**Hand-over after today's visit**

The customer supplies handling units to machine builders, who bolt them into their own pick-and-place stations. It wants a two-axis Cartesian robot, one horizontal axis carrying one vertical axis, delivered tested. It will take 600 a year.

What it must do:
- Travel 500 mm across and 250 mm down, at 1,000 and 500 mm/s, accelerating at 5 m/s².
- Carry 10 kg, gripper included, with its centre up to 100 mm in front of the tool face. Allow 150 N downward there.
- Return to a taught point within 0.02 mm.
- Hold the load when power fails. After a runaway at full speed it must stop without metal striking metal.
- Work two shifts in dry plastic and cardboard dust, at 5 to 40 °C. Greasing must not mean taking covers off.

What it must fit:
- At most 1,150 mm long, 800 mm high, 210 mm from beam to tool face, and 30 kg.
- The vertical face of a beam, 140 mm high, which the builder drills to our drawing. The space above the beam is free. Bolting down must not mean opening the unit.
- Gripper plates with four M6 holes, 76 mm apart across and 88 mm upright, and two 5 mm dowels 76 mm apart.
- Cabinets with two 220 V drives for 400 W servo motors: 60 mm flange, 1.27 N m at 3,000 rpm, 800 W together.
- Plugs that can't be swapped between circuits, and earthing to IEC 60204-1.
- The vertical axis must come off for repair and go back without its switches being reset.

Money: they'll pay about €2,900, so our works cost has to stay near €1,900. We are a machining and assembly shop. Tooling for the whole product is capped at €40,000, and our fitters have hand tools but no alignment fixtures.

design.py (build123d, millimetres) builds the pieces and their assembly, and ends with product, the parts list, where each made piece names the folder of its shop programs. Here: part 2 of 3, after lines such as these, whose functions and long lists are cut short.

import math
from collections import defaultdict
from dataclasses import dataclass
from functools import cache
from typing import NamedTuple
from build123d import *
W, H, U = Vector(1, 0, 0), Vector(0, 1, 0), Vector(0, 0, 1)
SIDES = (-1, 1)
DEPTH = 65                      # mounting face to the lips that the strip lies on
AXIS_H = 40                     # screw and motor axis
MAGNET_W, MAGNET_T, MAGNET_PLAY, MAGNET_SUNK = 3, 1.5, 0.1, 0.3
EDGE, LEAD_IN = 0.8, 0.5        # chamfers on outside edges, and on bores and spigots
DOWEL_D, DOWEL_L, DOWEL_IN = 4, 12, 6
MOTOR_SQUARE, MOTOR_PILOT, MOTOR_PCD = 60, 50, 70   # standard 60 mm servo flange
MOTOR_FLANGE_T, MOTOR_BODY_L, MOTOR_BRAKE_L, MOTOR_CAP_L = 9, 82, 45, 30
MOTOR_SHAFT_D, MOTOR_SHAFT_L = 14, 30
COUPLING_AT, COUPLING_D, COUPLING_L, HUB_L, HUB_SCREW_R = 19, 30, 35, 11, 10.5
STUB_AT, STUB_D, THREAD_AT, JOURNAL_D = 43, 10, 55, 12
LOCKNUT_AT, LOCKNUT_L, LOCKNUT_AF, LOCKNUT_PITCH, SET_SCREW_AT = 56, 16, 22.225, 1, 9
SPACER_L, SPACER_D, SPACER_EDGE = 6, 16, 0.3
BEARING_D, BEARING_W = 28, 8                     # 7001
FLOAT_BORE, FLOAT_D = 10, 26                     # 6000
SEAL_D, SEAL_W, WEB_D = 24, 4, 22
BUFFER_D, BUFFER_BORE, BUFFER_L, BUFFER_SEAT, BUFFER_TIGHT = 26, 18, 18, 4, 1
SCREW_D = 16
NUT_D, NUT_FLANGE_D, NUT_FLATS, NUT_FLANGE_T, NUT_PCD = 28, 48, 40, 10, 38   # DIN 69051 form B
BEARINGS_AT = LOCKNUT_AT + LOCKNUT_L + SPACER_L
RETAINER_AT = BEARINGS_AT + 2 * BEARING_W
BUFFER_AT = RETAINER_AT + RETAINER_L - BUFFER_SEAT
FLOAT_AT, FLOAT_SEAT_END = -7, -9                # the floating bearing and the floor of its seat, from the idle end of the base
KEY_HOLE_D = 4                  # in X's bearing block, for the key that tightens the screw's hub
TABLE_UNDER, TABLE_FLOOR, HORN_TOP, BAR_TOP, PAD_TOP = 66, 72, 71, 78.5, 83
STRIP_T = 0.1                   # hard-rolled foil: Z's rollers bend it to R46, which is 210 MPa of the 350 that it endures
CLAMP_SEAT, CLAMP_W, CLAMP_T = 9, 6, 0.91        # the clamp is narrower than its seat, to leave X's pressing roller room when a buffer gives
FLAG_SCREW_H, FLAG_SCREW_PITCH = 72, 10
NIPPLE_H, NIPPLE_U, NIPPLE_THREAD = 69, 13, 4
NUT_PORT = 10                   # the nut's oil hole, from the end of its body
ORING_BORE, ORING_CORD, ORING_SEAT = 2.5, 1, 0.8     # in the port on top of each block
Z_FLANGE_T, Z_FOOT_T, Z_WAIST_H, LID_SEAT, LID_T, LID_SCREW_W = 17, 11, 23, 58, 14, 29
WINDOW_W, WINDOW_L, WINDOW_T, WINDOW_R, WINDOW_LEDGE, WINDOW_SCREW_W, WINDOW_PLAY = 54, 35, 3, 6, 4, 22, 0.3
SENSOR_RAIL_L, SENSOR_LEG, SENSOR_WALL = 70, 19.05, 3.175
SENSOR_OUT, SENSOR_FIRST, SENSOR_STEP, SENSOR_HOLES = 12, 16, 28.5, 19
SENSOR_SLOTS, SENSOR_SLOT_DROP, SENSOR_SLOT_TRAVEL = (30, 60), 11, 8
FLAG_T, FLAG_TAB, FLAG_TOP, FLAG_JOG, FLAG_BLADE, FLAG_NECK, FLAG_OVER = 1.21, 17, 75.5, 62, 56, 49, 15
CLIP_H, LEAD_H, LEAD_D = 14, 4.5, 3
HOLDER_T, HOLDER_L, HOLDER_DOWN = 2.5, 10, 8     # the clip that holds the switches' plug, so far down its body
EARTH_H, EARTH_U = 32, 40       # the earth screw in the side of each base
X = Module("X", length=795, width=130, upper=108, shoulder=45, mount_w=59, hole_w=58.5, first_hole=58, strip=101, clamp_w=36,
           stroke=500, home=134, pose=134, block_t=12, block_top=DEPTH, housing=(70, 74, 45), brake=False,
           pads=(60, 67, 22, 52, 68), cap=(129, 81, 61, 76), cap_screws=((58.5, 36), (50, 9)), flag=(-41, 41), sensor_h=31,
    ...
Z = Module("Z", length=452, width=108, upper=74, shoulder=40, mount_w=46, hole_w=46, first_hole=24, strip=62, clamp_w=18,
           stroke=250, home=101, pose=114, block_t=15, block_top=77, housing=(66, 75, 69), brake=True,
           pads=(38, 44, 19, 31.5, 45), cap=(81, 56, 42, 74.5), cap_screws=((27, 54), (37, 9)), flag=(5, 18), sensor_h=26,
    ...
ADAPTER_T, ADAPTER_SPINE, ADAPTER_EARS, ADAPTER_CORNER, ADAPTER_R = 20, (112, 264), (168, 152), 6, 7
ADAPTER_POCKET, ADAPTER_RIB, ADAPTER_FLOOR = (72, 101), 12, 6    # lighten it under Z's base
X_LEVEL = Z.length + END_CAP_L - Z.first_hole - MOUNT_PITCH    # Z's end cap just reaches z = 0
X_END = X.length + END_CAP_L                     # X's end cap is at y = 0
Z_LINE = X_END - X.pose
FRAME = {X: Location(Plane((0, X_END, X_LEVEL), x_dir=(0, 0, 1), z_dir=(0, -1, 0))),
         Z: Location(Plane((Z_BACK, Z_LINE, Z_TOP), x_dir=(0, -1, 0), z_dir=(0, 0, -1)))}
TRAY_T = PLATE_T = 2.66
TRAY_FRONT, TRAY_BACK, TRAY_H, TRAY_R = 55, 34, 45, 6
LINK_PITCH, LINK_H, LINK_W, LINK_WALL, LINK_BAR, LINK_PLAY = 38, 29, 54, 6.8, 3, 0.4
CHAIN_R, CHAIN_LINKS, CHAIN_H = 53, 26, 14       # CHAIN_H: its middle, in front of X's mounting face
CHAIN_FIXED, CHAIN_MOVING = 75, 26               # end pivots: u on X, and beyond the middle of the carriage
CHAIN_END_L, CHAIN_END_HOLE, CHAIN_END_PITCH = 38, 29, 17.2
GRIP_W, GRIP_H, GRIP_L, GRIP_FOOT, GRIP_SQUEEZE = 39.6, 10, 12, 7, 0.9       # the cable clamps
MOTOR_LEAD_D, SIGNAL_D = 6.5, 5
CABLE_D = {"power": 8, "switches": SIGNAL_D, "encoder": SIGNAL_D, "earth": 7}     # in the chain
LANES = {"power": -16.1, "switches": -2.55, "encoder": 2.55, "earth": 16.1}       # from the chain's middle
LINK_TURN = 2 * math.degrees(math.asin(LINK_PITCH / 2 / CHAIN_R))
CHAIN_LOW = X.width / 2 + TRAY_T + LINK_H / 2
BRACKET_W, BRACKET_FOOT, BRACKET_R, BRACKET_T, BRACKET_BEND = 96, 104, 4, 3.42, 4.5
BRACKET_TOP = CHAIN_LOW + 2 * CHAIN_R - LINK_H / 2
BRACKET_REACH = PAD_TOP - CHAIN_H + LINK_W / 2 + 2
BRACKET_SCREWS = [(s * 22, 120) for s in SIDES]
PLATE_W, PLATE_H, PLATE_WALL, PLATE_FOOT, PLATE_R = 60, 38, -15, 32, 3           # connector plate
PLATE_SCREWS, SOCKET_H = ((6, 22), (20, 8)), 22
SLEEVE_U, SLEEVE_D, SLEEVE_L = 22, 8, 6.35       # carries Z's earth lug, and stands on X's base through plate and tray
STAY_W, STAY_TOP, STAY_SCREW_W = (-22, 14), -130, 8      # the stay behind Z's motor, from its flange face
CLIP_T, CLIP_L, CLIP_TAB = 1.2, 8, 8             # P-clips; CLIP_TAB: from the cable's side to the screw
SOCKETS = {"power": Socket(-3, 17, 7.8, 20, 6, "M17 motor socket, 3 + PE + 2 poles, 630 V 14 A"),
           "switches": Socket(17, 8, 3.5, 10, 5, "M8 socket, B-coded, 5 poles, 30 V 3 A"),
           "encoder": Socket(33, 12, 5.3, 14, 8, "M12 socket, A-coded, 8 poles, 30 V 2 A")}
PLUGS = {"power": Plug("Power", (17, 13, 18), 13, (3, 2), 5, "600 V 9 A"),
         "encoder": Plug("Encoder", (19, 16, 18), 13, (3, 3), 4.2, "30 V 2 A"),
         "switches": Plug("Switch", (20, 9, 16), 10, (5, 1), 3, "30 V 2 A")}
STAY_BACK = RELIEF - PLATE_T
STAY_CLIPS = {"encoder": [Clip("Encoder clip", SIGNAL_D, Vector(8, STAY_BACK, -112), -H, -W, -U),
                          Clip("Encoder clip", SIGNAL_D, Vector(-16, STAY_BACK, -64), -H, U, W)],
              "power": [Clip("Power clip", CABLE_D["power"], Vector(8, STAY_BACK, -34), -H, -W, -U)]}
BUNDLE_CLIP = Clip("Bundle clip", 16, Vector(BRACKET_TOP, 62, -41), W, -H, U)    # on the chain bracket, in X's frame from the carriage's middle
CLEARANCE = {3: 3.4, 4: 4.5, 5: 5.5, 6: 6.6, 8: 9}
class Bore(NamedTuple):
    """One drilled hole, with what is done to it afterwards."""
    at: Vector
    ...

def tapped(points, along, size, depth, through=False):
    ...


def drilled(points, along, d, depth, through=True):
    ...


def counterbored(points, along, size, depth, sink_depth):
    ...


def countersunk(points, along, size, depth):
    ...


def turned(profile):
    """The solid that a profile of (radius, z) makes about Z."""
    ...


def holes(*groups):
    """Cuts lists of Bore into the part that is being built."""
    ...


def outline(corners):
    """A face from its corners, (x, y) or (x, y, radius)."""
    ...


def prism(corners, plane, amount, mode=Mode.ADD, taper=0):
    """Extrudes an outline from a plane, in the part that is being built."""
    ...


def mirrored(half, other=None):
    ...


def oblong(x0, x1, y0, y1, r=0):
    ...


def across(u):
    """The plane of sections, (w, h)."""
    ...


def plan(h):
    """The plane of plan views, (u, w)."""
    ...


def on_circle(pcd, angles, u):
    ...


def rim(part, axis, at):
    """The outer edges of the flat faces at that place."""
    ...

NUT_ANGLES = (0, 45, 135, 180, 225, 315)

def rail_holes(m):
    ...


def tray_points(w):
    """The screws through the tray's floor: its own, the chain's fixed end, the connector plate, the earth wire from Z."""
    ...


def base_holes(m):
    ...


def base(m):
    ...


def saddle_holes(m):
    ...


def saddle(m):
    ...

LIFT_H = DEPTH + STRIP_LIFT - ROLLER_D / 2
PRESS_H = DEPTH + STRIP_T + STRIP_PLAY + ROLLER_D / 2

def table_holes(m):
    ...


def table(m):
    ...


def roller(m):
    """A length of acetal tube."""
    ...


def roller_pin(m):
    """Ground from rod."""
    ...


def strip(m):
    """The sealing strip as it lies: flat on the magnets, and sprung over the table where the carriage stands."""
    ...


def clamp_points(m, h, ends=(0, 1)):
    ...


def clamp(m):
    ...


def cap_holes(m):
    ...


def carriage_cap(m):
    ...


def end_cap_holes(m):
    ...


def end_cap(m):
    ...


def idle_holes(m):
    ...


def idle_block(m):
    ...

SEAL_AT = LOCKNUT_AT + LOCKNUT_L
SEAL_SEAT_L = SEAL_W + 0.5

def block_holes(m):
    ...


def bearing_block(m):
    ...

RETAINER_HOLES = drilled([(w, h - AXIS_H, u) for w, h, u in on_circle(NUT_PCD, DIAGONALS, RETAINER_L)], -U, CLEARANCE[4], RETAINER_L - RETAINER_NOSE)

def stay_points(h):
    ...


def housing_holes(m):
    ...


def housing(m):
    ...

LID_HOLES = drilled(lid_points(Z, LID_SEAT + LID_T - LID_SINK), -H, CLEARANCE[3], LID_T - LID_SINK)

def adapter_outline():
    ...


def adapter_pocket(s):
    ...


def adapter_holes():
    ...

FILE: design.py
def make_adapter():
    with BuildPart() as part:
        prism(adapter_outline(), Plane.XY, ADAPTER_T)
        chamfer(rim(part, Axis.Z, 0) + rim(part, Axis.Z, ADAPTER_T), EDGE)
        for s in SIDES:
            prism(adapter_pocket(s), across(ADAPTER_FLOOR), ADAPTER_T, Mode.SUBTRACT)
        holes(*adapter_holes().values())
    return part.part


# ---------------------------------------------------------------- sheet pieces; bends have an inner radius of one thickness, but for the bracket's
def tray_holes():
    points = tray_points(X.width / 2 + TRAY_T)
    return (countersunk(points["tray"], -W, 3, TRAY_T) + drilled(points["chain"] + points["plate"], -W, CLEARANCE[4], TRAY_T) +
            drilled(points["earth"], -W, SLEEVE_HOLE, TRAY_T))


TRAY_L = X_END - 1
SLEEVE_HOLE = SLEEVE_D + 1


def make_chain_tray():
    floor, top, t = X.width / 2, X.width / 2 + TRAY_H, TRAY_T
    with BuildPart() as part:
        prism([(top, TRAY_FRONT), (floor, TRAY_FRONT, 2 * t), (floor, -TRAY_BACK, 2 * t), (top, -TRAY_BACK), (top, t - TRAY_BACK),
               (floor + t, t - TRAY_BACK, t), (floor + t, TRAY_FRONT - t, t), (top, TRAY_FRONT - t)], across(0), TRAY_L)
        fillet(part.edges().filter_by(Axis.Y).group_by(Axis.X)[-1], TRAY_R)
        holes(tray_holes())
    return part.part


BRACKET_NUTS = [(CHAIN_MOVING - CHAIN_END_HOLE, PAD_TOP - CHAIN_H + s * CHAIN_END_PITCH / 2) for s in SIDES]    # along X, and behind the adapter
BRACKET_CLIP_HOLE = tapped([(BUNDLE_CLIP.screw.Z, BRACKET_TOP, BUNDLE_CLIP.screw.Y - PAD_TOP)], -H, 3, BRACKET_T, True)


def make_chain_bracket():
    """In the adapter's frame."""
    t = BRACKET_T
    with BuildPart() as part:
        prism([(BRACKET_FOOT, 0), (BRACKET_TOP, 0, BRACKET_BEND + t), (BRACKET_TOP, -BRACKET_REACH), (BRACKET_TOP - t, -BRACKET_REACH),
               (BRACKET_TOP - t, -t, BRACKET_BEND), (BRACKET_FOOT, -t)], Plane.YZ.offset(-BRACKET_W / 2), BRACKET_W)
        fillet(part.edges().filter_by(Axis.Y).group_by(Axis.Z)[0] + part.edges().filter_by(Axis.Z).group_by(Axis.Y)[0], BRACKET_R)
        holes(drilled([(x, y, 0) for x, y in BRACKET_SCREWS], -U, CLEARANCE[5], t),
              drilled([(x, BRACKET_TOP, -z) for x, z in BRACKET_NUTS], -H, CLEARANCE[4], t), BRACKET_CLIP_HOLE)
    return part.part


STAY_OUTLINE = oblong(STAY_TOP, Z_FLANGE_T - 1, *STAY_W, PLATE_R)
STAY_HOLES = {"housing": drilled(stay_points(STAY_BACK), H, CLEARANCE[4], PLATE_T),
              "clips": tapped([c.screw for clips in STAY_CLIPS.values() for c in clips], H, 3, PLATE_T, True)}


def make_cable_stay():
    """Stands on the back of Z's coupling housing, and holds each motor cable level with its plug."""
    with BuildPart() as part:
        prism(STAY_OUTLINE, plan(STAY_BACK), PLATE_T)
        holes(*STAY_HOLES.values())
    return part.part


GRIP_HOLES = drilled([(s * CHAIN_END_PITCH / 2, GRIP_H, 0) for s in SIDES], -H, CLEARANCE[4], GRIP_H)


def grip_gaps():
    """The ways for the cables under a clamp, beside and between its feet: from x, to x, height."""
    inner, outer = (CHAIN_END_PITCH - GRIP_FOOT) / 2, (CHAIN_END_PITCH + GRIP_FOOT) / 2
    return [(-GRIP_W / 2, -outer, GRIP_SQUEEZE * CABLE_D["power"]), (-inner, inner, GRIP_SQUEEZE * SIGNAL_D), (outer, GRIP_W / 2, GRIP_SQUEEZE * CABLE_D["earth"])]


def make_cable_clamp():
    """Grips the cables on the foot of a chain end, under that end's own screws."""
    with BuildPart() as part:
        Box(GRIP_W, GRIP_H, GRIP_L, align=(Align.CENTER, Align.MIN, Align.CENTER))
        for start, end, height in grip_gaps():
            prism(oblong(start, end, 0, height), across(-GRIP_L / 2), GRIP_L, Mode.SUBTRACT)
        holes(GRIP_HOLES)
    return part.part


SOCKET_PLAY = 0.1


def flatted(d, flat):
    """A circle with a flat toward +x."""
    with BuildSketch() as sketch:
        Circle(d / 2)
        with Locations((flat, 0)):
            Rectangle(d, d, align=(Align.MIN, Align.CENTER), mode=Mode.SUBTRACT)
    return sketch.sketch


def make_connector_plate():
    """Closes the tray's motor end, where the user's cables are plugged in."""
    floor, t, wall, points = X.width / 2 + TRAY_T, PLATE_T, PLATE_WALL, tray_points(X.width / 2 + TRAY_T + PLATE_T)
    section = Plane((0, CHAIN_H + PLATE_W / 2, 0), x_dir=W, z_dir=-H)
    with BuildPart() as part:
        prism([(floor, PLATE_FOOT), (floor, wall, 2 * t), (floor + PLATE_H, wall), (floor + PLATE_H, wall + t), (floor + t, wall + t, t), (floor + t, PLATE_FOOT)], section, PLATE_W)
        fillet(part.edges().filter_by(Axis.Z).group_by(Axis.X)[-1] + part.edges().filter_by(Axis.X).group_by(Axis.Z)[-1], PLATE_R)
        holes(drilled(points["plate"], -W, CLEARANCE[4], t), drilled(points["earth"], -W, SLEEVE_HOLE, t))
        for socket in SOCKETS.values():
            extrude(Pos(floor + SOCKET_H, socket.h, wall) * flatted(socket.thread + 2 * SOCKET_PLAY, socket.flat + SOCKET_PLAY), t, mode=Mode.SUBTRACT)
    return part.part


def flag_planes(m):
    """w of the face that lies on the table, and of the blade's inner face."""
    return -m.pads[4], FLAG_T / 2 - m.width / 2 - SENSOR_OUT


def flag_side(m):
    """The flag seen from the side, as (h, u, radius): the tab on the table, and the blade that passes through the switches."""
    tab, (start, end), low = FLAG_TAB / 2, m.flag, m.sensor_h + FLAG_OVER
    neck = FLAG_BLADE if start < -tab else FLAG_NECK
    return [(low, start, 1), (neck, start, 1), (neck, -tab, 1), (FLAG_TOP, -tab, 2), (FLAG_TOP, tab, 2), (FLAG_BLADE, tab, 1), (FLAG_BLADE, end, 1), (low, end, 1)]


def flag(m):
    """Trips the switches."""
    (root, blade), t, side = flag_planes(m), FLAG_T, flag_side(m)
    low, reach = side[0][0], m.flag[1]
    with BuildPart() as part:
        prism([(root, FLAG_TOP), (root, FLAG_JOG - t, 2 * t), (blade, FLAG_JOG - t, t), (blade, low), (blade - t, low), (blade - t, FLAG_JOG, 2 * t),
               (root - t, FLAG_JOG, t), (root - t, FLAG_TOP)], across(-reach), 2 * reach)
        prism(side, Plane.YZ, -m.width, Mode.INTERSECT)
        holes(drilled([(root, FLAG_SCREW_H, s * FLAG_SCREW_PITCH / 2) for s in SIDES], -W, CLEARANCE[3], t))
    return part.part


def sensor_rail_holes():
    places = [SENSOR_FIRST, SENSOR_FIRST + SENSOR_STEP]
    return (tapped([(-SENSOR_OUT, 0, u + s * SENSOR_HOLES / 2) for u in places for s in SIDES], -H, 3, SENSOR_WALL, True) +
            drilled([(-SENSOR_OUT, 0, u) for u in places], -H, 5, SENSOR_WALL))


def make_sensor_rail():
    """A stock angle, its corner on the origin; the slots set the switching points."""
    leg, t = SENSOR_LEG, SENSOR_WALL
    with BuildPart() as part:
        prism([(0, 0), (-leg, 0), (-leg, -t), (-t, -t), (-t, -leg), (0, -leg)], across(0), SENSOR_RAIL_L)
        with BuildSketch(Plane.YZ):
            with Locations([(-SENSOR_SLOT_DROP, u) for u in SENSOR_SLOTS]):
                SlotCenterToCenter(SENSOR_SLOT_TRAVEL, CLEARANCE[4], rotation=90)
        extrude(amount=-t, mode=Mode.SUBTRACT)
        holes(sensor_rail_holes())
    return part.part


# ---------------------------------------------------------------- the two modules' own pieces
def make_x_base(): return base(X)
def make_z_base(): return base(Z)
def make_x_saddle(): return saddle(X)
def make_z_saddle(): return saddle(Z)
def make_x_table(): return table(X)
def make_z_table(): return table(Z)
def make_x_roller(): return roller(X)
def make_z_roller(): return roller(Z)
def make_x_roller_pin(): return roller_pin(X)
def make_z_roller_pin(): return roller_pin(Z)
def make_x_strip(): return strip(X)
def make_z_strip(): return strip(Z)
def make_x_strip_clamp(): return clamp(X)
def make_z_strip_clamp(): return clamp(Z)
def make_x_carriage_cap(): return carriage_cap(X)
def make_z_carriage_cap(): return carriage_cap(Z)
def make_x_end_cap(): return end_cap(X)
def make_z_end_cap(): return end_cap(Z)
def make_x_idle_block(): return idle_block(X)
def make_z_idle_block(): return idle_block(Z)
def make_x_bearing_block(): return bearing_block(X)
def make_z_bearing_block(): return bearing_block(Z)
def make_x_coupling_housing(): return housing(X)
def make_z_coupling_housing(): return housing(Z)
def make_x_flag(): return flag(X)
def make_z_flag(): return flag(Z)


# ================================================================ bought pieces, to catalogue sizes
SOCKET_HEAD = {3: (5.5, 2.5), 4: (7, 3), 5: (8.5, 4), 6: (10, 5), 8: (13, 6)}      # head and key


@cache
def screw(standard, d, length):
    tip = min(0.12 * d, 0.6)
    shank = [(0, -length), (d / 2 - tip, -length), (d / 2, tip - length)]
    if standard == "ISO4762":
        r, key = SOCKET_HEAD[d][0] / 2, SOCKET_HEAD[d][1]
        head, top = [(d / 2, 0), (r, 0), (r, 0.9 * d), (0.9 * r, d)], d
    elif standard == "ISO7380":
        r, top, key = 0.95 * d, 0.55 * d, d / 2 + 0.5
        head = [(d / 2, 0), (r, 0), (r, 0.15 * top), (0.91 * r, 0.4 * top), (0.4 * r, top)]
    elif standard == "ISO10642":
        head, top, key = [(d / 2, -0.62 * d), (1.12 * d, 0)], 0, d / 2 + 0.5
    else:
        head, top, key = [(d / 2, 0)], 0, d / 2
    with BuildPart() as part:
        add(turned([*shank, *head, (0, top)]))
        with BuildSketch(Plane.XY.offset(top)):
            RegularPolygon(key / 2, 6, major_radius=False)
        extrude(amount=-0.4 * d, mode=Mode.SUBTRACT)
    return part.part


@cache
def pin(d, length):
    c = d / 10
    return turned([(0, 0), (d / 2 - c, 0), (d / 2, c), (d / 2, length - c), (d / 2 - c, length), (0, length)])


@cache
def ring(bore, outside, length, start=0):
    return turned([(bore / 2, start), (outside / 2, start), (outside / 2, start + length), (bore / 2, start + length)])


def bearing_rings(bore, outside):
    """The inner ring with its raceway; the outer ring, balls, cage and shields are one solid"""
    r, land, w = outside / 2, bore / 2 + (outside - bore) * 0.16, BEARING_W
    raceway = lambda gap: [(land + gap, w / 2 + 1.7), (land + gap - 0.8, w / 2 + 0.7), (land + gap - 0.8, w / 2 - 0.7), (land + gap, w / 2 - 1.7)]
    return (turned([(land, 0), (bore / 2, 0), (bore / 2, w), (land, w), *raceway(0)]),
            turned([(land + 0.03, 0.4), (r - 2.4, 0.4), (r - 2.4, 0), (r - 0.3, 0), (r, 0.3), (r, w - 0.3), (r - 0.3, w), (r - 2.4, w),
                    (r - 2.4, w - 0.4), (land + 0.03, w - 0.4), *raceway(0.03)]))


def make_seal():
    """As it is free: larger than its seat, and its lip smaller than the spacer."""
    r, lip = SEAL_D / 2 + 0.1, SPACER_D / 2 - 0.15
    return turned([(r, 0), (r, SEAL_W), (r - 1.2, SEAL_W), (r - 1.2, 1.2), (lip + 1.4, 1.2), (lip + 1, SEAL_W - 1), (lip, SEAL_W - 1.3), (lip + 0.5, 0)])


def make_lock_nut_m4():
    with BuildPart() as part:
        with BuildSketch():
            RegularPolygon(3.5, 6, major_radius=False)
        extrude(amount=3.2)
        add(turned([(0, 3.2), (3.3, 3.2), (2.8, 5), (0, 5)]))
        Hole(2)
    return part.part


def make_circlip():
    with BuildPart() as part:
        with BuildSketch():
            with Locations((0, -0.4)):
                Circle(7)
            Circle(4.8, mode=Mode.SUBTRACT)
            with Locations((0, 6)):
                Rectangle(2, 6, mode=Mode.SUBTRACT)
        extrude(amount=1)
    return part.part


NIPPLE_SHANK = 5


def make_nipple():
    """With the cone head of DIN 71412 A."""
    r = NIPPLE_THREAD / 2
    with BuildPart() as part:
        add(turned([(0.75, -NIPPLE_SHANK), (r, -NIPPLE_SHANK), (r, 0), (3, 0), (3, 3), (2.3, 4.5), (2.3, 5.5), (3.25, 7), (3.25, 8), (2, 10), (0.75, 10)]))
        with BuildSketch():
            RegularPolygon(3.5, 6, major_radius=False)
            Circle(0.75, mode=Mode.SUBTRACT)
        extrude(amount=3)
    return part.part


def make_o_ring():
    with BuildPart() as part:
        Torus((ORING_BORE + ORING_CORD) / 2, ORING_CORD / 2)
    return part.part


def make_hole_plug():
    """As it is free: its stem is larger than the key hole."""
    r = KEY_HOLE_D / 2 + 0.2
    return turned([(0, -6), (r - 0.4, -6), (r, -5), (r, 0), (3, 0), (3, 1.5), (0, 1.5)])


def magnet(m):
    with BuildPart() as part:
        Box(MAGNET_W, MAGNET_T, m.length, align=(Align.CENTER, Align.MIN, Align.MIN))
    return part.part


def rail_section(g, play=0):
    half, top = g.rail_w / 2 + play, g.rail_h + play
    return mirrored([(half - 0.4, 0), (half, 0.4), (half, top - 5 + play), (half - 1.2, top - 3.8 + play), (half - 1.2, top - 2.8 - play),
                     (half, top - 1.6 - play), (half, top - 0.4), (half - 0.4, top)])


def rail_bores(m):
    return counterbored([(0, m.guide.rail_h, u) for u in rail_holes(m)], -H, m.guide.screw, m.guide.rail_h, m.guide.sink)


def rail(m):
    """Its ends are chamfered, to lead the blocks on."""
    g, (start, end) = m.guide, m.rail_span
    with BuildPart() as part:
        prism(oblong(-g.rail_w / 2, g.rail_w / 2, 0, g.rail_h), across(start), end - start)
        chamfer(rim(part, Axis.Z, start) + rim(part, Axis.Z, end), EDGE)
        prism(rail_section(g), across(start), end - start, Mode.INTERSECT)
        holes(rail_bores(m))
    return part.part


def block_bores(m):
    g = m.guide
    return [Bore(Vector(a * g.holes / 2, g.height, b * g.holes / 2), -H, g.screw, g.thread, True, tap=g.screw, finished=g.thread) for a in SIDES for b in SIDES]


def guide_block(m):
    g = m.guide
    steel, seat = 0.7 * g.block_l, ORING_BORE + 2 * ORING_CORD + 0.1
    with BuildPart() as part:
        prism(oblong(-g.block_w / 2, g.block_w / 2, g.gap, g.height), across(-steel / 2), steel)
        prism(oblong(0.4 - g.block_w / 2, g.block_w / 2 - 0.4, g.gap, g.height - 0.6, 1), across(-g.block_l / 2), g.block_l)
        with BuildSketch(plan(g.height)):
            with Locations((g.port, 0)):
                Circle(seat / 2 + 0.9)
        extrude(amount=-1)
        prism(rail_section(g, 0.03), across(-g.block_l), 2 * g.block_l, Mode.SUBTRACT)
        holes(block_bores(m), [Bore(Vector(0, g.height, g.port), -H, 1, g.height - g.rail_h, True, sink=seat, sink_depth=ORING_SEAT)])
    return part.part


def screw_stations(m):
    """From the motor's flange face: the two shoulders of the ball screw, and its end."""
    shoulder = m.length + FLOAT_AT - m.flange
    return RETAINER_AT + SPACER_L, shoulder, shoulder + BEARING_W + 3.5


def ball_screw(m):
    """Rolled, grade C7, right-handed, with a start every 10 mm; its ends are machined to drawing by its maker."""
    (start, shoulder, end), r, starts = screw_stations(m), SCREW_D / 2, round(m.lead / 10)
    turns = math.floor((shoulder - start - 4) / m.lead)
    first, groove = start + 2, shoulder + BEARING_W
    with BuildSketch() as section:
        Circle(r)
        with PolarLocations(r + 3.6, starts):
            Circle(5, mode=Mode.SUBTRACT)
    turn = Solid.extrude_linear_with_rotation(section.face(), (0, 0, 0), (0, 0, m.lead), 360)
    flanks = turn.faces().filter_by(GeomType.PLANE, reverse=True)
    track = Solid(Shell([Pos(0, 0, first + k * m.lead) * f for k in range(turns) for f in flanks] +
                        [Pos(0, 0, z) * section.face() for z in (first, first + turns * m.lead)]))
    with BuildPart() as part:
        add(track)
        add(turned([(0, STUB_AT), (STUB_D / 2 - 0.5, STUB_AT), (STUB_D / 2, STUB_AT + 0.5), (STUB_D / 2, THREAD_AT), (JOURNAL_D / 2 - 0.7, THREAD_AT),
                    (JOURNAL_D / 2, THREAD_AT + 0.7), (JOURNAL_D / 2, start), (r + 0.02, start), (r + 0.02, first), (0, first)]))
        add(turned([(0, first + turns * m.lead), (r + 0.02, first + turns * m.lead), (r + 0.02, shoulder - 1), (r - 1, shoulder), (FLOAT_BORE / 2, shoulder), (FLOAT_BORE / 2, groove),
                    (4.8, groove), (4.8, groove + 1.1), (FLOAT_BORE / 2, groove + 1.1), (FLOAT_BORE / 2, end - 0.5), (FLOAT_BORE / 2 - 0.5, end), (0, end)]))
    return part.part


def ball_nut(m):
    """z = 0 is the face of its flange that bears on the saddle."""
    body, bore = NUT_FLANGE_T - m.nut_l, SCREW_D / 2 + 0.05
    with BuildPart() as part:
        add(turned([(bore, body), (NUT_D / 2 - 0.5, body), (NUT_D / 2, body + 0.5), (NUT_D / 2, 0), (NUT_FLANGE_D / 2, 0), (NUT_FLANGE_D / 2, NUT_FLANGE_T), (bore, NUT_FLANGE_T)]))
        Box(NUT_FLANGE_D + 2, NUT_FLATS, 2 * m.nut_l, mode=Mode.INTERSECT)
        holes(drilled([(w, h - AXIS_H, u) for w, h, u in on_circle(NUT_PCD, NUT_ANGLES, 0)], U, CLEARANCE[5], NUT_FLANGE_T),
              drilled([(0, NUT_D / 2, body + NUT_PORT)], -H, 2, NUT_D / 2))
    return part.part


def jaws(first, count, gap=0):
    """Sectors of 30 degrees between the hubs of the coupling."""
    with BuildSketch() as sketch:
        with PolarLocations(0, count, start_angle=first):
            Polygon((0, 0), (20, -20 * math.tan(math.radians(15 - gap))), (20, 20 * math.tan(math.radians(15 - gap))), align=None)
        Circle(COUPLING_D / 2, mode=Mode.INTERSECT)
    return sketch.sketch


HUB_SCREW_SEAT = 4


def coupling_hub(bore):
    """A slit clamp hub with three jaws; z = 0 is its outer face."""
    with BuildPart() as part:
        with BuildSketch(Plane.XY.offset(HUB_L)):
            add(jaws(60, 3))
            Circle(8.5, mode=Mode.SUBTRACT)
        extrude(amount=COUPLING_L - 2 * HUB_L - 1.5)
        add(ring(bore, COUPLING_D, HUB_L))
        Box(COUPLING_D, 1, HUB_L, align=(Align.MIN, Align.CENTER, Align.MIN), mode=Mode.SUBTRACT)
        holes(counterbored([(HUB_SCREW_R, 15, HUB_L / 2)], -H, 3, 15, 15 - HUB_SCREW_SEAT), tapped([(HUB_SCREW_R, 0, HUB_L / 2)], -H, 3, 15, True))
    return part.part


def make_coupling_spider():
    with BuildPart() as part:
        with BuildSketch():
            add(jaws(30, 6))
            Circle(8.4)
            Circle(5.5, mode=Mode.SUBTRACT)
        extrude(amount=COUPLING_L - 2 * HUB_L)
    return part.part


# The servo motor: z = 0 is its flange face, and the body lies toward -z; the leads leave toward +x.
def motor_section():
    """The square body, with a groove at each corner for the mounting screws."""
    corner = MOTOR_PCD / 2 * math.sqrt(0.5)
    with BuildSketch() as sketch:
        Rectangle(MOTOR_SQUARE, MOTOR_SQUARE)
        with GridLocations(2 * corner, 2 * corner, 2, 2):
            Circle(4.6, mode=Mode.SUBTRACT)
        with PolarLocations(MOTOR_PCD / 2 + 12, 4, start_angle=45):
            Rectangle(20, 20, mode=Mode.SUBTRACT)
    return sketch.sketch


def make_motor_flange():
    with BuildPart() as part:
        with BuildSketch(Plane.XY.offset(-MOTOR_FLANGE_T)):
            RectangleRounded(MOTOR_SQUARE, MOTOR_SQUARE, 4)
            with PolarLocations(MOTOR_PCD / 2, 4, start_angle=45):
                Circle(CLEARANCE[5] / 2, mode=Mode.SUBTRACT)
        extrude(amount=MOTOR_FLANGE_T)
        with BuildSketch():
            with PolarLocations(MOTOR_SQUARE / 2, 4):
                with Locations((0, -16)):
                    Rectangle(4, 7)
        extrude(amount=-3, mode=Mode.SUBTRACT)
        add(turned([(0, 0), (MOTOR_PILOT / 2 - 0.01, 0), (MOTOR_PILOT / 2 - 0.01, 2.5), (MOTOR_PILOT / 2 - 0.5, 3), (0, 3)]))
        add(turned([(0, 3), (8, 3), (8, 0), (16, 0), (16, -MOTOR_FLANGE_T), (0, -MOTOR_FLANGE_T)]), mode=Mode.SUBTRACT)
    return part.part


STATOR_D, STATOR_BORE, STATOR_AT, STATOR_L = 54, 31, -63, 44
POWER_BOX, ENCODER_BOX = (-80, -40, 46, 13), (-MOTOR_CAP_L + 3, -1, 32, 12)      # from z, to z, width, height
POWER_LEAD, ENCODER_LEAD = -46, -8


def make_motor_body():
    z0, z1, width, height = POWER_BOX
    side = MOTOR_SQUARE / 2
    with BuildPart() as part:
        extrude(Plane.XY.offset(-MOTOR_BODY_L) * motor_section(), MOTOR_BODY_L - MOTOR_FLANGE_T)
        prism([(-width / 2, z0, 3), (width / 2, z0, 3), (width / 2, z1 - 10, 3), (width / 2 - 7, z1 - 10), (width / 2 - 7, z1, 3),
               (7 - width / 2, z1, 3), (7 - width / 2, z1 - 10), (-width / 2, z1 - 10, 3)], Plane.YZ.offset(side), height, taper=8)
        seats = [Plane((side + 5, s * (width / 2 - 3.5), z1 - 19), z_dir=W) for s in SIDES]     # the box's two screws lie in notches
        with BuildSketch(*seats):
            Rectangle(7, 7)
        extrude(amount=height, mode=Mode.SUBTRACT)
        with BuildSketch(*seats):
            Circle(2.4)
            RegularPolygon(1.1, 6, mode=Mode.SUBTRACT)
        extrude(amount=2)
        add(turned([(0, 0), (STATOR_D / 2, 0), (STATOR_D / 2, 9 - MOTOR_BODY_L), (13, 9 - MOTOR_BODY_L), (13, 1 - MOTOR_BODY_L),
                    (9, 1 - MOTOR_BODY_L), (9, -MOTOR_BODY_L), (0, -MOTOR_BODY_L)]), mode=Mode.SUBTRACT)
        chamfer(rim(part, Axis.Z, -MOTOR_BODY_L), 0.4)
    return part.part


def make_motor_stator():
    """Twelve wound teeth."""
    with BuildPart() as part:
        add(ring(STATOR_BORE, STATOR_D, STATOR_L, STATOR_AT))
        with BuildSketch(Plane.XY.offset(STATOR_AT - 7)):
            with PolarLocations(20.5, 12):
                RectangleRounded(8, 8, 2)
        extrude(amount=STATOR_L + 14)
    return part.part


def motor_back(m):
    """z of the seam under the encoder cap."""
    return -MOTOR_BODY_L - MOTOR_BRAKE_L * m.brake


def motor_rotor(m):
    """Shaft, magnets, the brake's disc where there is one, and the encoder's disc."""
    r, back, disc = MOTOR_SHAFT_D / 2, motor_back(m), -MOTOR_BODY_L - 14
    brake = [(5, disc + 3), (21, disc + 3), (21, disc), (5, disc)] if m.brake else []
    return turned([(0, MOTOR_SHAFT_L), (r - 0.5, MOTOR_SHAFT_L), (r, MOTOR_SHAFT_L - 0.5), (r, 4), (7.5, 3), (7.5, -9), (9, -9), (9, STATOR_AT + STATOR_L),
                   (15, STATOR_AT + STATOR_L), (15, STATOR_AT), (6.5, STATOR_AT), (6.5, 9 - MOTOR_BODY_L), (5, 9 - MOTOR_BODY_L), *brake,
                   (5, back - 8), (16, back - 8), (16, back - 9), (0, back - 9)])


def make_motor_brake():
    """Spring-applied: its coil pulls the armature off the rotor's disc."""
    top, back = -MOTOR_BODY_L, -MOTOR_BODY_L - MOTOR_BRAKE_L
    with BuildPart() as part:
        extrude(Plane.XY.offset(back) * motor_section(), MOTOR_BRAKE_L)
        add(turned([(0, top), (26, top), (26, top - 7), (9, top - 7), (9, top - 10.8), (23, top - 10.8), (23, top - 14.2), (9, top - 14.2),
                    (9, back + 8), (26, back + 8), (26, back + 4), (7, back + 4), (7, back), (0, back)]), mode=Mode.SUBTRACT)
        chamfer(rim(part, Axis.Z, back), 0.4)
    return part.part


def make_encoder_cap():
    """z = 0 is its seam."""
    z0, z1, width, height = ENCODER_BOX
    with BuildPart() as part:
        extrude(Plane.XY.offset(-MOTOR_CAP_L) * motor_section(), MOTOR_CAP_L)
        add(turned([(0, 0), (MOTOR_SQUARE, 0), (40, 3 - MOTOR_CAP_L), (29, -MOTOR_CAP_L), (0, -MOTOR_CAP_L)]), mode=Mode.INTERSECT)
        add(turned([(0, -MOTOR_CAP_L), (29, -MOTOR_CAP_L), (25, -MOTOR_CAP_L - 1.5), (0, -MOTOR_CAP_L - 1.5)]))
        side = MOTOR_SQUARE / 2
        prism([(side, -width / 2), (side + height, 5 - width / 2, 6), (side + height, width / 2 - 5, 6), (side, width / 2)], across(z0), z1 - z0)
        with Locations(*[(s * 17, k * MOTOR_SQUARE / 2, -6) for s in SIDES for k in SIDES if s * k > 0]):
            Box(8, 4, 5, mode=Mode.SUBTRACT)
        add(turned([(0, 0), (25, 0), (25, -14), (23, -14), (23, 2 - MOTOR_CAP_L), (0, 2 - MOTOR_CAP_L)]), mode=Mode.SUBTRACT)
    return part.part


def make_encoder_board():
    with BuildPart() as part:
        add(turned([(0, -14), (25, -14), (25, -12.4), (0, -12.4)]))
        with Locations((12, 0, -11.4), (0, 0, -15), (-13, 6, -15)):
            Box(8, 8, 2)
    return part.part


def plug_body(p):
    """With its latch; z = 0 is where the lead enters."""
    w, h, length = p.body
    with BuildPart() as part:
        prism(oblong(-w / 2, w / 2, -h / 2, h / 2, 2), Plane.XY, length)
        chamfer(rim(part, Axis.Z, 0), 1.5)
        with Locations((0, h / 2 + 1, length - 5)):
            Box(6, 2, 10)
    return part.part


def plug(p):
    """Each pole stands in a tower of its own. On X the first is round, as a key; on Z, whose plugs are drawn latched, the second."""
    tower = p.pitch - 0.6
    key, *others = poles = GridLocations(p.pitch, p.pitch, *p.poles).local_locations
    with BuildPart() as part:
        add(plug_body(p))
        with BuildSketch(across(p.body[2])):
            with Locations(key):
                Circle(tower / 2)
            with Locations(others):
                Rectangle(tower, tower)
            with Locations(poles):
                Circle(tower / 4, mode=Mode.SUBTRACT)
        extrude(amount=p.nose_l)
    return part.part


def socket_outlet(p):
    return Vector(p.body[0] / 2 + 2, 0, p.body[2] + p.nose_l / 2 + 1.5)


def connector(name):
    """A plug, latched in the angled socket of the cable that goes on from it."""
    p = PLUGS[name]
    w, h, length = p.body
    with BuildPart() as part:
        add(plug_body(p))
        prism(oblong(1 - w / 2, w / 2 - 1, 0.5 - h / 2, h / 2 - 0.5, 1.5), across(length), p.nose_l + 2)
        with BuildSketch(Plane(socket_outlet(p), z_dir=-W)):
            Circle(CABLE_D[name] / 2 + 1.2)
        extrude(amount=5)
    return part.part


def make_plug_holder():
    """A nylon clip for the switches' plug; x = 0 lies on the base's side, the screw on the origin."""
    (w, h, _), wall = PLUGS["switches"].body, 1.5
    top = -HOLDER_T - h
    with BuildPart() as part:
        with BuildSketch(across(-HOLDER_L / 2)):
            add(outline(oblong(top - wall, 0, -w / 2 - wall, w / 2 + wall, 1)))
            add(outline(oblong(top, -HOLDER_T, -w / 2, w / 2, 2)), mode=Mode.SUBTRACT)
            add(outline(oblong(top - wall, top + wall, 2.5 - w / 2, w / 2 - 2.5)), mode=Mode.SUBTRACT)
        extrude(amount=HOLDER_L)
        holes(countersunk([(-HOLDER_T, 0, 0)], W, 3, HOLDER_T))
    return part.part


SOCKET_THREAD, SOCKET_BACK, PANEL_NUT_T = 12, 13, 3


def panel_socket(name):
    """Potted on its cable and put in from behind; z = 0 is the panel's inner face."""
    s, floor = SOCKETS[name], -3
    r = s.thread / 2
    with BuildPart() as part:
        extrude(flatted(s.thread, s.flat), -SOCKET_THREAD)
        add(turned([(0, SOCKET_BACK), (CABLE_D[name] / 2 + 1, SOCKET_BACK), (r, 3), (r + 2, 3), (r + 2, 0), (0, 0)]))
        with BuildSketch(across(floor)):
            Circle(s.flat - 0.7)
            with PolarLocations(r / 2, s.poles):
                Circle(r / 10, mode=Mode.SUBTRACT)
        extrude(amount=-SOCKET_THREAD, mode=Mode.SUBTRACT)
    return part.part


def panel_nut(name):
    with BuildPart() as part:
        with BuildSketch():
            RegularPolygon(SOCKETS[name].nut / 2, 6, major_radius=False)
            Circle(SOCKETS[name].thread / 2, mode=Mode.SUBTRACT)
        extrude(amount=PANEL_NUT_T)
    return part.part


WASHER_T = 0.5


def make_serrated_washer():
    """DIN 6798 A 4.3, pressed flat."""
    with BuildPart() as part:
        with BuildSketch():
            Circle(4)
            Circle(2.15, mode=Mode.SUBTRACT)
            with PolarLocations(4, 12):
                Rectangle(1.8, 0.4, mode=Mode.SUBTRACT)
        extrude(amount=WASHER_T)
    return part.part


LUG_T, LUG_END = 1, (14, 0, 2.8)


def make_earth_lug():
    """DIN 46234 4-6, lying on z = 0; the wire leaves toward +x."""
    with BuildPart() as part:
        with BuildSketch():
            Circle(4)
            Rectangle(9, 4, align=(Align.MIN, Align.CENTER))
            Circle(2.15, mode=Mode.SUBTRACT)
        extrude(amount=LUG_T)
        add(Plane(LUG_END, z_dir=-W).location * ring(3.6, 5.4, 6))
    return part.part


SENSOR_FOOT = 3.5


def make_sensor():
    """A slotted optical switch, 5 mm slot, standing on y = 0; its lead leaves underneath."""
    with BuildPart() as part:
        prism(oblong(-13, 13, -6.7, 6.7, 1.5), plan(0), SENSOR_FOOT)
        prism(mirrored([(6.7, 0), (6.7, 21.2), (5.7, 22.2), (2.5, 22.2), (2.5, 13.2)]), across(-3.5), 7)
        holes(drilled([(0, 0, s * SENSOR_HOLES / 2) for s in SIDES], H, 3.2, SENSOR_FOOT))
    return part.part


def clip_loop(d):
    """The middle of a P-clip's loop."""
    return Vector(-d / 2 - CLIP_T - 0.2, -d / 2 - CLIP_TAB)


def clip(d):
    """A nylon P-clip; x = 0 lies on its seat, the screw on the origin, and the cable runs along z."""
    loop = clip_loop(d)
    with BuildPart() as part:
        with BuildSketch(across(-CLIP_L / 2)):
            with Locations(loop):
                Circle(-loop.X)
            add(outline(oblong(-CLIP_T, 0, loop.Y, 4.5)))
            with Locations(loop):
                Circle(d / 2 + 0.05, mode=Mode.SUBTRACT)
        extrude(amount=CLIP_L)
        holes(drilled([(0, 0, 0)], -W, CLEARANCE[3], CLIP_T))
    return part.part

# The cable carrier. A link runs along x from its eyes at 0 to its pins at one pitch; y points into the bend.
LINK_SPLIT = LINK_W / 2 - LINK_WALL / 2
LINK_PIN_D, LINK_LUG_D, LINK_LUG_R, LINK_PIN_L = 12, 3.5, 10, 2.5


def link_sweep(way):
    """The room that a neighbour's side plate sweeps about a pivot; it lies toward way along x."""
    r = LINK_H / 2 + LINK_PLAY
    with BuildSketch() as sketch:
        Circle(r)
        for angle in (0, way * (LINK_TURN + 1)):
            add(Rot(0, 0, angle) * outline(oblong(0, way * LINK_PITCH, -r, r)))
    return sketch.sketch


def link_ends(eyes_at=None, pins_at=None):
    """Thins the side walls of the part that is being built into the halves of a pivot, with the lug and slot that stop it."""
    for s in SIDES:
        face = Plane((0, 0, s * (LINK_SPLIT - LINK_PLAY / 2)))
        if pins_at is not None:
            extrude(face * Pos(pins_at, 0) * link_sweep(1), s * LINK_WALL, dir=U, mode=Mode.SUBTRACT)
            with BuildSketch(face) as pins:
                with Locations((pins_at, 0)):
                    Circle(LINK_PIN_D / 2)
                with Locations((pins_at + LINK_LUG_R, 0)):
                    Circle(LINK_LUG_D / 2)
            extrude(pins.sketch, s * LINK_PIN_L, dir=U)
        if eyes_at is not None:
            face = face.offset(s * LINK_PLAY)
            extrude(face * Pos(eyes_at, 0) * link_sweep(-1), -s * (LINK_WALL / 2 + 1.5 * LINK_PLAY), dir=U, mode=Mode.SUBTRACT)
            with BuildSketch(face) as eyes:
                with Locations((eyes_at, 0)):
                    Circle(LINK_PIN_D / 2 + 0.1)
                    SlotArc(Edge.make_circle(LINK_LUG_R, start_angle=-LINK_TURN, end_angle=0), LINK_LUG_D + 0.2)
            extrude(eyes.sketch, s * LINK_PIN_L, dir=U, mode=Mode.SUBTRACT)


def link_walls(corners):
    for s in SIDES:
        prism(corners, across(s * LINK_W / 2), -s * LINK_WALL)


def make_chain_link():
    r, inside = LINK_H / 2, LINK_W / 2 - 1
    with BuildPart() as part:
        for s in SIDES:
            with BuildSketch(across(s * LINK_W / 2)):
                with Locations((LINK_PITCH / 2, 0)):
                    SlotCenterToCenter(LINK_PITCH, LINK_H)
            extrude(amount=-s * LINK_WALL)
        prism(oblong(5, LINK_PITCH - 5, -r, LINK_BAR - r), across(-LINK_SPLIT), 2 * LINK_SPLIT)
        prism(oblong(8.5, LINK_PITCH - 8.5, r - LINK_BAR, r), across(-LINK_SPLIT), 2 * LINK_SPLIT)
        link_ends(0, LINK_PITCH)
        for s in SIDES:
            prism(oblong(LINK_PITCH / 2 - 9, LINK_PITCH / 2 - 1, 1.5 - r, 4.5 - r), across(s * inside), s, Mode.SUBTRACT)
    return part.part


def chain_end(way):
    """The fixed end (way -1) has pins and its foot outside the bend; the moving end (+1) has eyes and its foot inside."""
    r = LINK_H / 2
    with BuildPart() as part:
        link_walls([(0, way * r), (way * CHAIN_END_L, way * r), (way * CHAIN_END_L, way * (r - 8)), (way * r, -way * r), (0, -way * r)])
        for s in SIDES:
            with BuildSketch(across(s * LINK_W / 2)):
                Circle(r)
            extrude(amount=-s * LINK_WALL)
        prism(oblong(way * (r + 1), way * CHAIN_END_L, way * r, way * (r - LINK_BAR)), across(-LINK_SPLIT), 2 * LINK_SPLIT)
        link_ends(*((0, None) if way > 0 else (None, 0)))
        holes(drilled([(way * CHAIN_END_HOLE, way * r, s * CHAIN_END_PITCH / 2) for s in SIDES], H * -way, CLEARANCE[4], LINK_BAR))
    return part.part


def chain_pose(travel):
    """The pivots (u on X, height over X's axis) and the links' headings, with the carriage so far from where it is drawn."""
    def track(s, bend):
        a = min(max((s - bend) / CHAIN_R, 0), math.pi)
        return CHAIN_FIXED + min(s, bend) + CHAIN_R * math.sin(a) - max(s - bend - math.pi * CHAIN_R, 0), CHAIN_LOW + CHAIN_R * (1 - math.cos(a))

    def halve(beyond, low, high):
        for _ in range(32):
            middle = (low + high) / 2
            low, high = (low, middle) if beyond(middle) else (middle, high)
        return low

    def pivots(bend):
        along = [0]
        for _ in range(CHAIN_LINKS):
            here = along[-1]
            along.append(halve(lambda s: math.dist(track(s, bend), track(here, bend)) > LINK_PITCH, here, here + 2 * LINK_PITCH))
        return [track(s, bend) for s in along]

    points = pivots(halve(lambda bend: pivots(bend)[-1][0] > X.pose + CHAIN_MOVING + travel, 0, CHAIN_LINKS * LINK_PITCH - math.pi * CHAIN_R))
    return points, [math.degrees(math.atan2(max(b[1] - a[1], 0), b[0] - a[0])) for a, b in zip(points, points[1:])]


def chain_turns(travel):
    headings = [0, *chain_pose(travel)[1]]
    return [b - a for a, b in zip(headings, headings[1:])]


# ================================================================ where every copy goes
PLACES = defaultdict(list)      # piece: the place of each copy
BODIES = defaultdict(list)      # body: its copies
ROLES = defaultdict(list)       # (module, role), or the role alone: copies
SCREWS = {}                     # piece: standard, size, length
CARRIER = {X: "frame", Z: "X carriage"}
CARRIAGE = {X: "X carriage", Z: "Z carriage"}
SPINDLE = {X: "X screw", Z: "Z screw"}
SPIN = {X: 0, Z: 90}            # how each screw stands: its set screw faces the hole for the key
HUB_SPIN = {X: (30, -90), Z: (0, 0)}    # and the hubs: their screws face the opening, or on X the key hole in the bearing block


def put(piece, body, role, places):
    for place in places:
        PLACES[piece].append(place)
        name = f"{piece}-{len(PLACES[piece])}"
        BODIES[body].append(name)
        ROLES[role].append(name)


def seated(frame, bores, lift=0):
    """Places on the seats of these holes, z pointing out of them."""
    return [frame * Plane(b.at + b.along * (b.sink_depth - lift), z_dir=-b.along).location for b in bores]


def fasten(standard, d, length, body, role, places):
    piece = f"{dict(ISO4762='Screw', ISO7380='Button screw', ISO10642='Countersunk screw', ISO4026='Set screw')[standard]} M{d}x{length}"
    SCREWS[piece] = (standard, d, length)
    put(piece, body, role, places)


def bond(length, body, role, places):
    """Screws that make an earth joint: each has a serrated washer under its head, and no threadlocker."""
    put("Serrated washer", body, (role, "washers"), places)
    fasten("ISO7380", 4, length, body, (role, "screws"), [p * Pos(0, 0, WASHER_T) for p in places])


def lug_place(m):
    return FRAME[m] * Plane((-m.width / 2, EARTH_H, EARTH_U), x_dir=-U, z_dir=-W).location


def hub_places(m):
    axis = FRAME[m] * Pos(0, AXIS_H, m.flange + COUPLING_AT)
    return [axis * Rot(0, 0, HUB_SPIN[m][0]), axis * Pos(0, 0, COUPLING_L) * Rot(0, 0, HUB_SPIN[m][1]) * Rot(0, 180, 0)]


def clip_place(frame, c):
    return frame * Plane(c.screw, x_dir=-c.up, z_dir=c.tab.cross(c.up)).location


def lay_module(m):
    f, n, g = FRAME[m], m.name, m.guide
    body, moving, turning = CARRIER[m], CARRIAGE[m], SPINDLE[m]
    car, housed, idle = f * Pos(0, 0, m.pose), f * Pos(0, 0, m.flange), f * Pos(0, 0, m.length)
    axis = housed * Pos(0, AXIS_H, 0)
    spun, at = axis * Rot(0, 0, SPIN[m]), lambda s: Pos(0, 0, s)
    flip, in_base, in_block = Rot(0, 180, 0), base_holes(m), block_holes(m)

    def fix(piece, on, role, places):
        put(piece, on, (m, role), places)

    def screws(standard, d, length, on, role, places):
        fasten(standard, d, length, on, (m, role), places)

    fix(f"{n} base", body, "base", [f])
    for s, role in zip(SIDES, ("second rail", "datum rail")):
        place = f * Pos(s * m.rail_w, m.rail_seat, 0)
        fix(f"{n} rail", body, role, [place])
        screws("ISO4762", g.screw, 14 if m is X else 8, body, f"{role} screws", seated(place, rail_bores(m)))
    fix(f"{n} magnet strip", body, "magnets", [f * Pos(s * m.magnet_w, DEPTH - MAGNET_T - MAGNET_SUNK, 0) for s in SIDES])
    for end in ("motor end", "idle end"):
        fix("Dowel", body, f"{end} dowels", seated(f, [b for b in in_base[end] if b.ream], -DOWEL_IN))

    fix(f"{n} saddle", moving, "saddle", [car])
    blocks = [car * Pos(w, m.rail_seat, u) * (flip if u > 0 else Location()) for w, u in m.blocks]
    fix(f"{n} guide block", moving, "blocks", blocks)
    fix("O-ring", moving, "O-rings", [b * Pos(0, g.height - ORING_SEAT / 2, g.port) * Rot(-90, 0, 0) for b in blocks])
    in_saddle = saddle_holes(m)
    screws("ISO4762", g.screw, 10 if m is X else 6, moving, "block screws", seated(car, in_saddle["inner"] + in_saddle["outer"]))
    fix("Dowel", moving, "table dowels", seated(car, [b for b in in_saddle["table"] if b.ream], -DOWEL_IN))
    nut = car * Pos(0, AXIS_H, m.saddle[1])
    fix(f"{n} ball nut", moving, "nut", [nut])
    screws("ISO7380", 5, 20, moving, "nut screws", seated(car, in_saddle["nut"], NUT_FLANGE_T))     # low heads, which stay clear of the idle block when its buffer gives

    fix(f"{n} ball screw", turning, "ball screw", [spun])
    fix("Spacer", turning, "outer spacer", [spun * at(BEARINGS_AT - SPACER_L)])
    fix("Spacer", turning, "inner spacer", [spun * at(RETAINER_AT)])
    for k in (0, 1):
        fix("Thrust bearing inner ring", turning, f"bearing {k}", [axis * at(BEARINGS_AT + k * BEARING_W)])
        fix("Thrust bearing outer ring", body, f"bearing {k}", [axis * at(BEARINGS_AT + k * BEARING_W)])
    fix("Locknut", turning, "locknut", [spun * at(LOCKNUT_AT)])
    pad = spun * at(LOCKNUT_AT + SET_SCREW_AT) * Rot(-90, 0, 0)
    fix("Copper pad", turning, "pad", [pad * at(JOURNAL_D / 2)])
    screws("ISO4026", 3, 4, turning, "set screw", [pad * at(JOURNAL_D / 2 + 1 + 4)])
    floating = screw_stations(m)[1]
    fix("Floating bearing inner ring", turning, "floating", [axis * at(floating)])
    fix("Floating bearing outer ring", body, "floating", [axis * at(floating)])
    fix("Circlip", turning, "circlip", [spun * at(floating + BEARING_W)])
    hubs = hub_places(m)
    fix("Motor hub", turning, "motor hub", hubs[:1])
    fix("Screw hub", turning, "screw hub", hubs[1:])
    fix("Coupling spider", turning, "spider", [hubs[0] * at(HUB_L)])
    for hub, role in zip(hubs, ("motor hub screw", "screw hub screw")):
        screws("ISO4762", 3, 12, turning, role, [hub * Pos(HUB_SCREW_R, HUB_SCREW_SEAT, HUB_L / 2) * Rot(-90, 0, 0)])

    fix(f"{n} bearing block", body, "block", [f])
    screws("ISO4762", 5, 16, body, "block bolts", seated(f, in_block["base"]))
    fix("Seal", body, "outer seal", [axis * at(SEAL_AT + SEAL_SEAT_L - SEAL_W)])
    fix("Seal", body, "inner seal", [axis * at(RETAINER_AT + SEAL_SEAT_L) * flip])
    fix("Retainer", body, "retainer", [axis * at(RETAINER_AT)])
    screws("ISO4762", 4, 14, body, "retainer screws", seated(axis * at(RETAINER_AT), RETAINER_HOLES))
    fix("Buffer", body, "motor buffer", [axis * at(BUFFER_AT)])
    fix(f"{n} coupling housing", body, "housing", [housed])
    screws("ISO4762", 5, 16, body, "housing screws", seated(f, in_block["housing"]))
    if m is Z:
        fix("Housing lid", body, "lid", [housed])
        screws("ISO4762", 3, 12, body, "lid screws", seated(housed, LID_HOLES))
    else:
        fix("Housing window", body, "lid", [housed])
        screws("ISO7380", 3, 8, body, "lid screws", seated(housed, housing_holes(m)["lid"], WINDOW_T))
        fix("Hole plug", body, "hole plug", seated(f, in_block["keys"][1:]))

    motor = axis * Rot(0, 0, 180 if m is X else 0)
    for piece in ("Motor flange", "Motor body", "Motor stator", "Motor front bearing", "Motor rear bearing", *["Motor brake"] * m.brake):
        fix(piece, body, "motor", [motor])
    for piece in ("Encoder cap", "Encoder board"):
        fix(piece, body, "motor", [motor * at(motor_back(m))])
    fix(f"{n} motor rotor", turning, "motor", [motor])
    screws("ISO4762", 5, 18, body, "motor screws", seated(housed, housing_holes(m)["motor"], MOTOR_FLANGE_T))

    fix(f"{n} idle block", body, "idle block", [idle])
    fix("Buffer", body, "idle buffer", [idle * Pos(0, AXIS_H, BUFFER_SEAT - m.idle_boss_l - BUFFER_L)])
    screws("ISO4762", 4, 16, body, "idle screws", seated(idle, idle_holes(m)["screws"]))
    fix(f"{n} end cap", body, "end cap", [idle])
    screws("ISO10642", 4, 12, body, "end cap screws", seated(idle, end_cap_holes(m), -0.05))

    fix(f"{n} table", moving, "table", [car])
    screws("ISO4762", 5, 12, moving, "table screws", seated(car, table_holes(m)["saddle"]))
    fix("Grease nipple", moving, "nipples", [car * Plane(b.at, x_dir=H, z_dir=-W).location for b in table_holes(m)["nipples"]])
    for role, h, u in (("lifting", LIFT_H, m.rollers[0]), ("pressing", PRESS_H, m.rollers[1])):
        lines = [car * Pos(0, h, s * u) * Rot(0, 90, 0) for s in SIDES]
        fix(f"{n} roller", moving, f"{role} rollers", lines)
        fix(f"{n} roller pin", moving, f"{role} pins", [line * at(-m.rollers[2]) for line in lines])
    fix(f"{n} strip", body, "strip", [f])
    fix(f"{n} strip clamp", body, "clamps", [f * Pos(0, DEPTH + STRIP_T, u) * Rot(-90, 0, 0) for u in m.clamps])
    screws("ISO7380", 3, 6, body, "clamp screws", seated(f, drilled(clamp_points(m, DEPTH + STRIP_T + CLAMP_T), -H, 3, 0)))
    fix(f"{n} carriage cap", moving, "cap", [car])
    screws("ISO10642", 3, 10, moving, "cap screws", seated(car, cap_holes(m), -0.04))
    fix(f"{n} flag", moving, "flag", [car])
    screws("ISO7380", 3, 6, moving, "flag screws", seated(car, [b for b in table_holes(m)["flag"] if b.at.X < 0], FLAG_T))

    for end, start, places in zip(("near", "far"), m.sensor_rails, (m.sensors[:2], m.sensors[2:])):
        sensors = [f * Pos(-m.width / 2 - SENSOR_OUT, m.sensor_h, u) for u in places]
        fix("Sensor rail", body, f"{end} rail", [f * Pos(-m.width / 2, m.sensor_h, start)])
        fix("Slot switch", body, f"{end} switches", sensors)
        screws("ISO7380", 3, 8, body, f"{end} switch screws", [p * Pos(0, SENSOR_FOOT, s * SENSOR_HOLES / 2) * Rot(-90, 0, 0) for p in sensors for s in SIDES])
    screws("ISO7380", 4, 10, body, "sensor rail screws", seated(f, in_base["sensor rails"], SENSOR_WALL))
    fix("Lead clip", body, "clips", [f * Pos(-m.width / 2, CLIP_H, u) for u in m.clips])
    screws("ISO7380", 3, 8, body, "clip screws", seated(f, in_base["clips"], CLIP_T))
    fix("Plug holder", body, "holder", [f * Pos(in_base["holder"][0].at)])
    screws("ISO10642", 3, 10, body, "holder screw", seated(f, in_base["holder"], HOLDER_T - 0.04))
    fix("Earth lug", body, "earth lug", [lug_place(m)])
    bond(8, body, (m, "earth"), seated(f, in_base["earth"], LUG_T))


ADAPTER_FRAME = Location(Plane((-PAD_TOP, Z_LINE, X_LEVEL), x_dir=(0, -1, 0), z_dir=(-1, 0, 0)))
X_CARRIAGE, Z_FLANGE = FRAME[X] * Pos(0, 0, X.pose), FRAME[Z] * Pos(0, 0, Z.flange)
# The plugs hang on the motors' leads: w and u (from the flange face) of each.
MOTOR_PLUGS = {X: {"power": (-111, -44), "encoder": (-100, -88)}, Z: {"power": (102, -34), "encoder": (96, -123)}}
TRAY_SLEEVE = FRAME[X] * Plane(tray_points(X.width / 2)["earth"][0], x_dir=U, z_dir=W).location
TRAY_LUG = TRAY_SLEEVE * Pos(0, 0, SLEEVE_L)


def link_place(pivot, heading):
    a = math.radians(heading)
    return FRAME[X] * Plane((pivot[1], CHAIN_H, pivot[0]), x_dir=(math.sin(a), 0, math.cos(a)), z_dir=H).location


def switch_plug_point(m):
    """Where the leads of the switches are gathered."""
    return Vector(-m.width / 2 - HOLDER_T - PLUGS["switches"].body[1] / 2, CLIP_H, m.plug_u)


def plug_place(m, name):
    if name == "switches":
        return FRAME[m] * Plane(switch_plug_point(m), x_dir=-H, z_dir=-U).location
    w, s = MOTOR_PLUGS[m][name]
    return FRAME[m] * Plane((w, AXIS_H, m.flange + s), x_dir=-H, z_dir=W * math.copysign(1, w)).location


def socket_place(name):
    return FRAME[X] * Pos(X.width / 2 + TRAY_T + SOCKET_H, SOCKETS[name].h, PLATE_WALL + PLATE_T)


def grip_place(way):
    """The cable clamp on the chain's fixed end (way -1) or moving end (+1); the cables run along its z."""
    u, w = chain_pose(0)[0][0 if way < 0 else -1]
    return FRAME[X] * Plane((w - LINK_H / 2 + LINK_BAR, CHAIN_H, u - CHAIN_END_HOLE), x_dir=H, z_dir=-U).location


def lay_robot():
    f, a, in_adapter = FRAME[X], ADAPTER_FRAME, adapter_holes()
    put("Adapter", "X carriage", "adapter", [a])
    for n in "XZ":
        put("Adapter dowel", "X carriage", f"{n} dowels", seated(a, in_adapter[f"{n} dowels"], -8.5))
    fasten("ISO4762", 8, 25, "X carriage", "Z bolts", seated(a, in_adapter["Z"]))
    fasten("ISO4762", 6, 20, "X carriage", "X bolts", seated(a, in_adapter["X"]))
    put("Chain bracket", "X carriage", "bracket", [a])
    fasten("ISO4762", 5, 12, "X carriage", "bracket screws", seated(a, in_adapter["bracket"], BRACKET_T))
    put("Chain tray", "frame", "tray", [f])
    on_tray = lambda name, lift: seated(f, drilled(tray_points(X.width / 2 + TRAY_T + lift)[name], -W, 3, 0))
    fasten("ISO10642", 3, 10, "frame", "tray screws", on_tray("tray", -0.04))
    put("Connector plate", "frame", "plate", [f])
    bond(12, "frame", "plate", on_tray("plate", PLATE_T))
    put("Earth sleeve", "frame", "sleeve", [TRAY_SLEEVE])
    put("Earth lug", "frame", "tray lug", [TRAY_LUG])
    bond(16, "frame", "tray lug", [TRAY_LUG * Pos(0, 0, LUG_T)])
    for name, p in PLUGS.items():
        put(f"{p.name} socket", "frame", "sockets", [socket_place(name)])
        put(f"{p.name} socket nut", "frame", "socket nuts", [socket_place(name) * Pos(0, 0, -PLATE_T - PANEL_NUT_T)])
        for m, piece in ((X, "plug"), (Z, "plug and socket")):
            put(f"{p.name} {piece}", CARRIER[m], (m, "switch plug" if name == "switches" else "plugs"), [plug_place(m, name)])

    put("Cable stay", "X carriage", "stay", [Z_FLANGE])
    fasten("ISO7380", 4, 10, "X carriage", "stay screws", seated(Z_FLANGE, STAY_HOLES["housing"]))
    for role, frame, clips in (("stay", Z_FLANGE, STAY_CLIPS["encoder"] + STAY_CLIPS["power"]), ("bracket", X_CARRIAGE, [BUNDLE_CLIP])):
        for c in clips:
            put(c.piece, "X carriage", f"{role} clips", [clip_place(frame, c)])
            fasten("ISO7380", 3, 6, "X carriage", f"{role} clip screws", seated(frame, drilled([c.screw], -c.up, 3, 0), CLIP_T))

    pivots, headings = chain_pose(0)
    put("Chain fixed end", "frame", "fixed end", [link_place(pivots[0], 0)])
    for k, (pivot, heading) in enumerate(zip(pivots, headings)):
        put("Chain link", f"link {k + 1}", "links", [link_place(pivot, heading)])
    put("Chain moving end", "X carriage", "moving end", [link_place(pivots[-1], 180)])
    for way, body in ((-1, "frame"), (1, "X carriage")):
        put("Cable clamp", body, "cable clamps", [grip_place(way)])
        fasten("ISO7380", 4, 25, body, "cable clamp screws", seated(grip_place(way), GRIP_HOLES))
    put("Lock nut M4", "X carriage", "moving end nuts", [a * Pos(x, BRACKET_TOP - BRACKET_T, -z) * Rot(90, 0, 0) for x, z in BRACKET_NUTS])


# ================================================================ cables
def world(frame, point, way=None):
    """A point, or a point and a direction, of a frame in the robot's coordinates."""
    at = (frame * Pos(Vector(point))).position
    tidy = lambda v: [round(c, 4) for c in v]
    return tidy(at) if way is None else [tidy(at), tidy(((frame * Pos(Vector(point) + Vector(way))).position - at).normalized())]


def cable(d, *through):
    return {"d": d, "finish": "black rubber", "through": [stop for run in through for stop in run]}


def run(body, frame, *stops):
    return [[body, *world(frame, point, way)] for point, way in stops]


def through_clip(frame, c, rise=0, aside=0):
    """Into a P-clip and out of it; rise and aside place one cable of a bundle."""
    middle = c.at + c.up * (rise - clip_loop(c.d).X) + c.tab * aside
    return run("X carriage", frame, *[(middle + c.way * s * CLIP_L / 2, c.way) for s in SIDES])


def through_chain(name):
    """From the clamp on the chain's moving end, through every link, to the clamp on its fixed end, and on to a socket or the earth lug."""
    (pivots, headings), lane, d = chain_pose(0), LANES[name], CABLE_D[name]
    gripped = lambda body, way: run(body, grip_place(way), *[((lane, d / 2, s * way * GRIP_L / 2), U * -way) for s in (1, -1)])
    links = [run(f"link {k + 1}", link_place(pivots[k], headings[k]), ((LINK_PITCH / 2, 0, lane), -W))[0] for k in reversed(range(CHAIN_LINKS))]
    end = run("frame", socket_place(name), ((0, 0, SOCKET_BACK), -U)) if name in SOCKETS else run("frame", TRAY_LUG, (LUG_END, -W))
    return [*gripped("X carriage", 1), *links, *gripped("frame", -1), *end]
